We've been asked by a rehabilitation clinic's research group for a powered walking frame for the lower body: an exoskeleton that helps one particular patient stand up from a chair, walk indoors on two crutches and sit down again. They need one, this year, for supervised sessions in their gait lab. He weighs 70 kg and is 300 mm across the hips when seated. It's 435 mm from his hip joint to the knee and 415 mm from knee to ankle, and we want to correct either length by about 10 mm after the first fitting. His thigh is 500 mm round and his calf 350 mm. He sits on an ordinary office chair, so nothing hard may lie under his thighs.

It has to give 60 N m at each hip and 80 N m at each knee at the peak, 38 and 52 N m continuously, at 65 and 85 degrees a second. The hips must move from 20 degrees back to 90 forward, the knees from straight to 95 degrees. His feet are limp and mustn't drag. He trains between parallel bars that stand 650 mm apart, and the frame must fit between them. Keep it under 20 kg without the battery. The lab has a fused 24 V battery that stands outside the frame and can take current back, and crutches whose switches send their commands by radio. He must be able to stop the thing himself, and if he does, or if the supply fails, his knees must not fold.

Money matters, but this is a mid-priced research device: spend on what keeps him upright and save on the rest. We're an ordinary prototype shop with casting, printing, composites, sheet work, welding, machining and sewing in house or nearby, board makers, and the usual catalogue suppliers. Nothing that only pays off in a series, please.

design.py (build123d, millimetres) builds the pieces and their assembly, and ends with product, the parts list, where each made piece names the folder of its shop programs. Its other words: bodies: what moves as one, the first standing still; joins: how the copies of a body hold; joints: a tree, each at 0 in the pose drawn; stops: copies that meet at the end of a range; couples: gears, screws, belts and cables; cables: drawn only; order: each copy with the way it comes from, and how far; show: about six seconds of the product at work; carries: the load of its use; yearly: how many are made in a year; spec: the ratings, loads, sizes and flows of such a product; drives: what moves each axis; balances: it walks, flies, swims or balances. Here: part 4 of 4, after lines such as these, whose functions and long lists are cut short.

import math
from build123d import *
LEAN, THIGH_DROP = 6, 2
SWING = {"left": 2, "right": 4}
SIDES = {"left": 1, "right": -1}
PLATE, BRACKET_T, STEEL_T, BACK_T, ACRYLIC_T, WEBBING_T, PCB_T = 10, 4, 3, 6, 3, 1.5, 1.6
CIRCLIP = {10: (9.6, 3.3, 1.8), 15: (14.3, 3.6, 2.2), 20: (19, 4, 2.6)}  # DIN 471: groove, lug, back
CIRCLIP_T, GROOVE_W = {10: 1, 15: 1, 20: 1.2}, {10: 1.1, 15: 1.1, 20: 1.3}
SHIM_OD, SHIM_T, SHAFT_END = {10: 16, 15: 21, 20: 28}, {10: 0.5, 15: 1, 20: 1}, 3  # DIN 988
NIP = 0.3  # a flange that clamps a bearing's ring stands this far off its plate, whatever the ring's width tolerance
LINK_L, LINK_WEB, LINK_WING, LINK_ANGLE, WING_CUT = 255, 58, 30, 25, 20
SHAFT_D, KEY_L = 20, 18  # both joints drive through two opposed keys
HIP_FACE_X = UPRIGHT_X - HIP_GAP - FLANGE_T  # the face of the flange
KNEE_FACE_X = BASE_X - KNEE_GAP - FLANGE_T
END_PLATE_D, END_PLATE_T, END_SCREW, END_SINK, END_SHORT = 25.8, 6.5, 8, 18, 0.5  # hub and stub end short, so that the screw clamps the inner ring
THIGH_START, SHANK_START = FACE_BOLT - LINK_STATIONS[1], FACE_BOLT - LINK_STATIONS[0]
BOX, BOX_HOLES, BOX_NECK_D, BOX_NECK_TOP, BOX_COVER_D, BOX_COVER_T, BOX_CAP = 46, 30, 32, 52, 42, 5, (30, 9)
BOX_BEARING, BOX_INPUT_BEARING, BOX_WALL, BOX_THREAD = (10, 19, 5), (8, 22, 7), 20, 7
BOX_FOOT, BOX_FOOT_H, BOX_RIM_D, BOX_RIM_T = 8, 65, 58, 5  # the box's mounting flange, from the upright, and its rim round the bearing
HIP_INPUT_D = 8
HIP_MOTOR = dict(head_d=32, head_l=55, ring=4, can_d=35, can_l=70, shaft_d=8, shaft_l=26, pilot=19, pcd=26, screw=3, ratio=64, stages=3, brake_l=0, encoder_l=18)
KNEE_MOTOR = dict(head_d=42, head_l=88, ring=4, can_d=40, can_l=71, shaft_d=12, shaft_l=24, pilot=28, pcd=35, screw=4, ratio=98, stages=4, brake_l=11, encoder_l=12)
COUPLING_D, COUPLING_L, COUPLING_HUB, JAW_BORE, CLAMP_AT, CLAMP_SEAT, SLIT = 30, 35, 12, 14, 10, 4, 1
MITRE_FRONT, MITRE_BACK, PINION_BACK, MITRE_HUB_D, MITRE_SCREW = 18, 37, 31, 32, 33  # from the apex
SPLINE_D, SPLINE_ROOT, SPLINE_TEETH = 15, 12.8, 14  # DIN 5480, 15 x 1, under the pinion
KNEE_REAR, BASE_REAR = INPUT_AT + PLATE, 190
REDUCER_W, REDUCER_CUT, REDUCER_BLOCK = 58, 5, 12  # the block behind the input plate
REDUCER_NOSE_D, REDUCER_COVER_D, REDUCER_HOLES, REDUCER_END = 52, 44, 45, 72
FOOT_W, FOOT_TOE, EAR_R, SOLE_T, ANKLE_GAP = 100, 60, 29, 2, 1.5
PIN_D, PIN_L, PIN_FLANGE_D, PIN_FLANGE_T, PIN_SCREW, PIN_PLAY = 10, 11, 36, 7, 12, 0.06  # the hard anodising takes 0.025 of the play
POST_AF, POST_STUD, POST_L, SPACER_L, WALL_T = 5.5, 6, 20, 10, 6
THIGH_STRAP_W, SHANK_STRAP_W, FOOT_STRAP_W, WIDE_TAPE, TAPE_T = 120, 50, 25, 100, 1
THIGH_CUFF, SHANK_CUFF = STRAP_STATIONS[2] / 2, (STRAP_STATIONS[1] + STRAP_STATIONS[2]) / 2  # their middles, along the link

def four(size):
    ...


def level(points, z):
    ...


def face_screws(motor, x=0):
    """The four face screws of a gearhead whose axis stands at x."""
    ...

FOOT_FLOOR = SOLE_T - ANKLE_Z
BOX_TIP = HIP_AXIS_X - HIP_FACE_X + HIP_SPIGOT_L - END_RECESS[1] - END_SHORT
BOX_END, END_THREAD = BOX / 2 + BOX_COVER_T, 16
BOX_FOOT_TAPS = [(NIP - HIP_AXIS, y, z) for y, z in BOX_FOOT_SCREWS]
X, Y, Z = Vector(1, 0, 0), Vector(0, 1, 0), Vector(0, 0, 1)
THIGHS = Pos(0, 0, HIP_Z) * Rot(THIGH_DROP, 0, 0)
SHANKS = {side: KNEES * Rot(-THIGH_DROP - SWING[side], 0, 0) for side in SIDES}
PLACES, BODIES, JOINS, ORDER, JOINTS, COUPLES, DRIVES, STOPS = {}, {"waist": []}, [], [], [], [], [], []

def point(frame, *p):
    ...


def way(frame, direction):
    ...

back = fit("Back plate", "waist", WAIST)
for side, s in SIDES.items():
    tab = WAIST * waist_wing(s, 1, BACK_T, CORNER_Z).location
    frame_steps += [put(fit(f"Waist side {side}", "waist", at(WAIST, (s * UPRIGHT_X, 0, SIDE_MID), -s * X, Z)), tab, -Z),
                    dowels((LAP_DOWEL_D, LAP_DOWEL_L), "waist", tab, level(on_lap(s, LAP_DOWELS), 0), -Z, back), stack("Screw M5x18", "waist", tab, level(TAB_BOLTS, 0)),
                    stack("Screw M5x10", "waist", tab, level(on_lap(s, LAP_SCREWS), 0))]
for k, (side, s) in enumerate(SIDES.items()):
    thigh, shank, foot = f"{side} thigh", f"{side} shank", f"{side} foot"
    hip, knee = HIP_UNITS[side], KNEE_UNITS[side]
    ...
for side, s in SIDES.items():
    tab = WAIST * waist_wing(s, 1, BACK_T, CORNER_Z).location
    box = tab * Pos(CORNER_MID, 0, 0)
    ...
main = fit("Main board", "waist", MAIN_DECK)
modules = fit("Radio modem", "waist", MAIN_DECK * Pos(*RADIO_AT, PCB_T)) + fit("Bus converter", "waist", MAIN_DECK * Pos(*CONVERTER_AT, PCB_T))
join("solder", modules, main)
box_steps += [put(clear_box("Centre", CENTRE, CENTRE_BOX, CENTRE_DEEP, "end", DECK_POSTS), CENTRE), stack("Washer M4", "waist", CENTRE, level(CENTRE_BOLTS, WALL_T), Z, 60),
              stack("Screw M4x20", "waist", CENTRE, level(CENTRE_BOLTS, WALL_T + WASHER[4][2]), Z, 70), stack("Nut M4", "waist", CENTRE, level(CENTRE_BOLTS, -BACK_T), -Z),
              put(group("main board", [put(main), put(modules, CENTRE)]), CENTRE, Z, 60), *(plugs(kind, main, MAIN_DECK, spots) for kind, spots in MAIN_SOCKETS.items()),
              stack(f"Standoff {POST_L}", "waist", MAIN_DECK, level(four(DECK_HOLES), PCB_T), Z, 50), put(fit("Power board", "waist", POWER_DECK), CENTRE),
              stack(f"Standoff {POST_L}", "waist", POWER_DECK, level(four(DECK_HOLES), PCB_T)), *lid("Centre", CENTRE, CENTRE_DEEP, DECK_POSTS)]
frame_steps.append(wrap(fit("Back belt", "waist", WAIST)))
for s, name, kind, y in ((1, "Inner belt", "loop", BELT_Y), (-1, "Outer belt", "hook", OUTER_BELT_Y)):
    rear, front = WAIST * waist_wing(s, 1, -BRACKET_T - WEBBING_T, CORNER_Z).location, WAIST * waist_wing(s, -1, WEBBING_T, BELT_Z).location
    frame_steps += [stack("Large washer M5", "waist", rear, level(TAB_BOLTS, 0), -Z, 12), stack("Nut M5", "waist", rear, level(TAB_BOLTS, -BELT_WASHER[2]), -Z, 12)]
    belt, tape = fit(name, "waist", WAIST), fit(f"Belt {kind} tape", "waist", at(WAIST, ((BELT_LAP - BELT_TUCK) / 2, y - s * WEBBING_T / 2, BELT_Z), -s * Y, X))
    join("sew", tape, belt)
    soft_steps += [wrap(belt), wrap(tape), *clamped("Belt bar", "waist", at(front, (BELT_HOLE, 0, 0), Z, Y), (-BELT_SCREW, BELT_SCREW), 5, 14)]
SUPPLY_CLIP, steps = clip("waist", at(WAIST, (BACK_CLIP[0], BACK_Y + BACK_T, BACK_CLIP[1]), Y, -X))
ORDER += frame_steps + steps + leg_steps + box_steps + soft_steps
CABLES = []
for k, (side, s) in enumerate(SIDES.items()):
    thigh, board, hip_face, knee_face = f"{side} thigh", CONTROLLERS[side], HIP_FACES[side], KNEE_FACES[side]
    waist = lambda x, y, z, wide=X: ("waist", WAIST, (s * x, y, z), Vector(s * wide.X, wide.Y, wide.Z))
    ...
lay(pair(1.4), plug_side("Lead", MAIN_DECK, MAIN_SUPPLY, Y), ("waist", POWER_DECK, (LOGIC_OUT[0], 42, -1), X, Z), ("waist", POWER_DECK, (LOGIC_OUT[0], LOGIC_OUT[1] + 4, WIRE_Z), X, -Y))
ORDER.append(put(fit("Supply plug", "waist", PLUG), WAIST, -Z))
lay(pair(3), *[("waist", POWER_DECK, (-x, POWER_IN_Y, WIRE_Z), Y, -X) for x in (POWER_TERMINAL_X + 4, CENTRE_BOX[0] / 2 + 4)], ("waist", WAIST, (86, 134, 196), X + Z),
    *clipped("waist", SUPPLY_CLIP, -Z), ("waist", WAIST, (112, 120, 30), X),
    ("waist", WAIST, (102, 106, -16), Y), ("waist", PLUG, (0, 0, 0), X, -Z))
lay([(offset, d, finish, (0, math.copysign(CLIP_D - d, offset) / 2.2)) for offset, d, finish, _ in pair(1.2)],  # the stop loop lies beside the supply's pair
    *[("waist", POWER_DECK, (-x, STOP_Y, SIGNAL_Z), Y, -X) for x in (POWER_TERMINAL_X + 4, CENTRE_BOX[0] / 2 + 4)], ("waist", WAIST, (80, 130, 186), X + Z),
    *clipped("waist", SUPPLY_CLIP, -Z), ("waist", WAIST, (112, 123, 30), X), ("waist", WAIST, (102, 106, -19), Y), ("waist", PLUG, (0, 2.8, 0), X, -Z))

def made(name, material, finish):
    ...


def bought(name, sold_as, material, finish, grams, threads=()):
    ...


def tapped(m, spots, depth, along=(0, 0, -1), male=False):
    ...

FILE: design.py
def motor_pieces(joint, m, sold_as, ring, end, grams):
    kinds = (("gearhead nose", "aluminium", "aluminium"), ("gearhead", "steel", "black paint"), ("planet set", "steel", "steel"), ("motor ring", "aluminium", ring), ("motor can", "steel", "black paint"),
             ("motor end", "aluminium", end), ("motor rotor", "steel", "copper"), ("encoder", "PBT-GF30", "black plastic"), ("brake", "steel", "black paint"))
    pieces = {}
    for (part, material, finish), g in zip(kinds, grams):
        pieces |= bought(f"{joint} {part}", sold_as, material, finish, g, tapped(m["screw"], level(face_screws(m), 0), 8) if part == "gearhead nose" else ())
    return pieces


MILLED, FOLDED, STAINLESS = ("aluminium 6061-T6", "aluminium"), ("aluminium 5052-H32", "aluminium"), ("stainless steel 304", "stainless steel")
YELLOW_ZINC = "brass"  # the colour of yellow zinc plating
BEVEL_BOX = "bevel and planetary gearbox 10:1, 60 N m peak, hardened gears, keyed shafts 8 and 20 mm, output flange for a 55 mm bearing, without that bearing"
REDUCER = "planetary reducer 5:1, 80 N m peak, keyed input 12 mm, splined output DIN 5480 15 x 1 on a taper roller bearing"
COUPLING = "jaw coupling 30 x 35, 98 Shore A, 12.5 N m rated and 25 N m peak, clamp hubs with keyed bores"
PIECES = {}
for names, stock in (
        (("Upright", "Hip cheek", "Hip shelf", "Knee base plate", "Knee outer plate", "Knee input plate", "Knee motor plate", "Knee closing plate", "Knee bearing cap", "Hinge pin"), MILLED),
        (("Link bracket", "Waist side left", "Waist side right", "Back plate"), FOLDED),
        (("Stirrup",), STAINLESS),
        # The flat strips of the leg carry the frame's own 170 N, with 260 MPa at the lower leg's first bolt row; the wearer's weight goes through the sole
        # to the floor. They are not made to carry a hanging wearer: 700 N on one stirrup gives 1070 MPa there, of a yield of 1100, and 850 in the hip's face plate
        (("Lower leg left", "Lower leg right"), ("stainless spring steel 301", "stainless steel")),
        (("Face plate", "Hip face plate"), ("stainless steel 420", "stainless steel")),  # tempered to 45 HRC: this neck takes the leg's side loads
        (("Hip flange", "Hip end plate", "Knee flange", "Knee output shaft"), ("alloy steel 42CrMo4", "steel")),
        (("Thigh bar", "Shank bar", "Belt bar"), (FOLDED[0], "black anodised")),
        ([f"{limb} {part}" for limb in ("Thigh", "Shank", "Foot") for part in ("strap", "flap")] + ["Strap stay", "Stay sleeve", "Inner belt", "Outer belt", "Back belt"], ("fabric", "#202128 fabric")),
        (("Shank pad",), ("foam", "#f4f6fb foam")), (("Sole",), ("rubber", "#8a5a40 rubber")), (("Power board",), ("FR4", "green plastic")),
        ([f"{kind} box {part}" for kind in ("Corner", "Centre") for part in ("wall", "lid", "top", "end")] + ["Corner box port"], ("acrylic", "clear"))):
    for name in names:
        PIECES |= made(name, *stock)
PIECES |= motor_pieces("Hip", HIP_MOTOR, "planetary gear motor 24 V 90 W, 64:1, 7.5 N m peak, with multi-turn absolute encoder", "black paint", "aluminium", (25, 90, 80, 10, 225, 5, 100, 20))
PIECES |= motor_pieces("Knee", KNEE_MOTOR, "planetary gear motor 24 V 150 W, 98:1, 22 N m peak, with spring-applied brake 0.2 N m 24 V 5 W and multi-turn absolute encoder", "aluminium", "black paint",
                       (45, 215, 300, 15, 313, 7, 145, 20, 70))
PIECES |= bought("Bevel box case", BEVEL_BOX, "aluminium", "aluminium", 227,
                 tapped(4, BOX_FOOT_TAPS, BOX_FOOT - NIP, (1, 0, 0)) + [t for s in (1, -1) for t in tapped(4, [(x, s * BOX / 2, z) for x, z in four((BOX_HOLES, BOX_HOLES))], BOX_THREAD, (0, -s, 0))])
PIECES |= bought("Bevel box output", BEVEL_BOX, "steel", "steel", 120, tapped(END_SCREW, [(0, 0, BOX_TIP)], END_THREAD))
PIECES |= bought("Bevel box cap", BEVEL_BOX, "PA6", "black plastic", 2)
for name, grams in (("input", 28), ("wheel", 60), ("wheel bearing", 5), ("input bearing", 12)):  # the black side of the upper bearing closes the neck
    PIECES |= bought(f"Bevel box {name}", BEVEL_BOX, "steel", "blackened steel" if "bearing" in name else "steel", grams)
for part, grams in (("outer", 70.7), ("inner", 49.3)):  # 700 N on one stirrup tilts it with 64 N m, of the 175 N m that it bears
    PIECES |= bought(f"Hip bearing {part} ring", "crossed roller bearing 30 x 55 x 10, split outer ring, 8.36 kN", "bearing steel 100Cr6", "ground steel", grams)
PIECES |= bought("Knee reducer case", REDUCER, "aluminium", "aluminium", 135, tapped(4, level(four((REDUCER_HOLES, REDUCER_HOLES)), KNEE_REAR), REDUCER_BLOCK, (0, 0, 1)))
for name, grams in (("input", 30), ("output", 175), ("cup", 16), ("cone", 34), ("bearing", 22), ("sun bearing", 6)):
    PIECES |= bought(f"Knee reducer {name}", REDUCER, "steel", "steel", grams)
for bore in (HIP_INPUT_D, KNEE_MOTOR["shaft_d"]):
    PIECES |= bought(f"Coupling hub {bore}", COUPLING, "aluminium", "aluminium", 22, tapped(3, [(-CLAMP_AT, -SLIT / 2, COUPLING_HUB / 2)], 9, (0, -1, 0)))
PIECES |= bought("Coupling spider", COUPLING, "TPU", "#c0281e plastic", 4)
MITRE_GEAR, GEAR_STEEL = "mitre bevel gear module 2.5, 20 teeth, case-hardened", ("case-hardening steel 16MnCr5", "blackened steel")
PIECES |= bought("Knee gear", f"{MITRE_GEAR}, bore {SHAFT_D} with two keyways", *GEAR_STEEL, 129, tapped(5, [(0, MITRE_HUB_D / 2, MITRE_SCREW)], (MITRE_HUB_D - SHAFT_D) / 2, (0, -1, 0)))
PIECES |= bought("Knee pinion", f"{MITRE_GEAR}, splined bore DIN 5480 15 x 1", *GEAR_STEEL, 123)
for bore, grams, shim_grams in ((PIN_D, 0.3, 0.5), (SPLINE_D, 0.7, 1.3), (SHAFT_D, 1.3, 2.3)):
    PIECES |= bought(f"Circlip {bore}", f"shaft circlip DIN 471 {bore} x {CIRCLIP_T[bore]}, groove {CIRCLIP[bore][0]} x {GROOVE_W[bore]}", "spring steel", "blackened steel", grams)
    PIECES[f"Circlip {bore}"]["flexible"] = True
    PIECES |= bought(f"Shim {bore}", f"shim ring {bore} x {SHIM_OD[bore]} x {SHIM_T[bore]}, steel, DIN 988", "steel", "steel", shim_grams)
PIECES |= bought("Key", f"parallel key DIN6885 B 6 x 6 x {KEY_L}, steel C45", "steel C45", "steel", 5)
PIECES |= bought("Large washer M5", "large washer ISO 7093 M5, 5.3 x 15 x 1.2", "steel", YELLOW_ZINC, 1.5)
for limb, width, grams in (("Thigh", WIDE_TAPE, 8), ("Shank", SHANK_STRAP_W, 2.5), ("Foot", FOOT_STRAP_W, 0.6), ("Belt", WIDE_TAPE, 8)):
    for kind in ("hook", "loop"):
        PIECES |= bought(f"{limb} {kind} tape", f"sew-on {kind} tape {width} wide, black, cut to length", "fabric", "#17181c fabric", grams)
for length in (SPACER_L, POST_L):
    PIECES |= bought(f"Standoff {length}", f"aluminium board post M3 x {length} with a stud of {POST_STUD}, 5.5 across flats", "aluminium", "aluminium", 0.07 * length,
                     tapped(3, [(0, 0, 0)], POST_STUD, male=True) + tapped(3, [(0, 0, length)], POST_STUD + 1))
PIECES |= bought("Cable clip", "nylon P-clip 6 mm, 10 wide, M4, black", "PA6", "black plastic", 0.7)
PIECES |= bought("Ankle bush", "flanged plain bush 10 x 12 x 4, flange 18, plastic", "filled pa6 with solid lubricant", "dark grey plastic", 0.4)
PIECES |= bought("Motor controller", "two-channel dc servo controller board 24 V 10 A a channel, own logic supply, enable input, SSI encoder inputs, brake output, RS485, shorting relays", "FR4", "green plastic", 90)
PIECES |= bought("Main board", "8-bit microcontroller development board 5 V, two serial ports", "FR4", "green plastic", 35)
PIECES |= bought("Radio modem", "radio modem module 5 V, 9600 bit/s", "FR4", "blue plastic", 6)
PIECES |= bought("Bus converter", "RS232 to RS485 converter module 5 V", "FR4", "black plastic", 8)
PIECES |= bought("Encoder plug", "keyed ribbon cable plug, ten-way, 2.54 mm", "PBT-GF30", "#1848c8 plastic", 2)
for kind, sold_as in (("Lead", "keyed two-pole plug 10 A"), ("Feed", "keyed plug, two poles of 20 A and two signal poles"), ("Bus", "keyed three-pole signal plug")):
    PIECES |= bought(f"{kind} plug", sold_as, "PA6", "white plastic", 1)
PIECES |= bought("Supply plug", "keyed power plug, two poles of 30 A and two signal poles", "PA6", "white plastic", 3)
for name in PLACES:
    kind, _, size = name.rpartition(" ")
    if standard := {"Screw": "ISO4762", "Link screw": "ISO4762", "Button screw": "ISO7380", "Countersunk screw": "ISO10642", "Set screw": "ISO4026", "Nut": "ISO4032", "Stop nut": "ISO4032", "Washer": "ISO7089", "Dowel": "ISO2338"}.get(kind):
        coat = {"Link screw": YELLOW_ZINC, "Nut": YELLOW_ZINC, "Washer": "zinc steel", "Dowel": "ground steel"}.get(kind, "blackened steel")
        PIECES[name] = {"bought": f"{standard} {size}", "material": "steel", "finish": coat}
    elif name.startswith("Bearing"):
        PIECES[name] = {"bought": f"BEARING {name.split()[1]}"}


def stance(hips, knees):
    """Joint values for these flexions of the left and the right leg."""
    move = {}
    for side, hip, knee in zip(SIDES, hips, knees):
        move[f"{side} hip"], move[f"{side} knee"] = 90 + LEAN - THIGH_DROP - hip, knee - 90 + THIGH_DROP + SWING[side]
    return move


CUFF_LOADS = [  # what the peaks of the drives put on the left leg's cuffs, across its links, and one leg's stand on the toe edge
    {"on": "Link bracket-1", "newtons": 310, "way": way(THIGHS, -Z), "at": point(THIGHS, HIP_FACE_X, -THIGH_START - LINK_L / 2 - THIGH_CUFF, 0)},
    {"on": "Link bracket-2", "newtons": 440, "way": way(SHANKS["left"], Y), "at": point(SHANKS["left"], KNEE_FACE_X, 0, -SHANK_START - LINK_L / 2)},
    {"on": "Stirrup-1", "newtons": 700, "way": [0, 0, -1], "at": point(PLACES["Stirrup"][0], 0, -FOOT_TOE, FOOT_FLOOR + STEEL_T)}]

product = {
    "name": "Lower limb walking exoskeleton",
    "yearly": 1,
    "pieces": PIECES,
    "bodies": BODIES,
    "joins": JOINS,
    "joints": JOINTS,
    "stops": STOPS,
    "couples": COUPLES,
    "drives": DRIVES,
    "balances": True,
    "cables": CABLES,
    "order": ORDER,
    "show": [
        {"move": stance((99, 99), (88, 88)), "seconds": 0.3},
        {"move": stance((LEAN, LEAN), (0, 0)), "seconds": 1.5},
        {"move": stance((34, LEAN), (24, 0)), "seconds": 0.6},
        {"move": stance((24, -8), (4, 6)) | {"right ankle": -15}, "seconds": 0.5},
        {"move": stance((14, 8), (2, 66)) | {"right ankle": 0}, "seconds": 0.8},
        {"move": stance((LEAN, 46), (0, 68)), "seconds": 0.6},
        {"move": stance((-8, 24), (6, 4)) | {"left ankle": -15}, "seconds": 0.8},
        {"move": stance((LEAN, LEAN), (0, 0)) | {"left ankle": 0}, "seconds": 0.5},
        {"move": {f"{side} {joint}": 0 for side in SIDES for joint in ("hip", "knee")}, "seconds": 1.5}],
    "carries": [{"on": ["Stirrup-1", "Stirrup-2"], "newtons": 700}],  # a wearer of 70 kg
    "spec": {"grams": 15000, "volts": 24,
             "loads": [{"joint": drive["joint"], "newton_metres": drive["peak"]} for drive in DRIVES] + CUFF_LOADS},
}
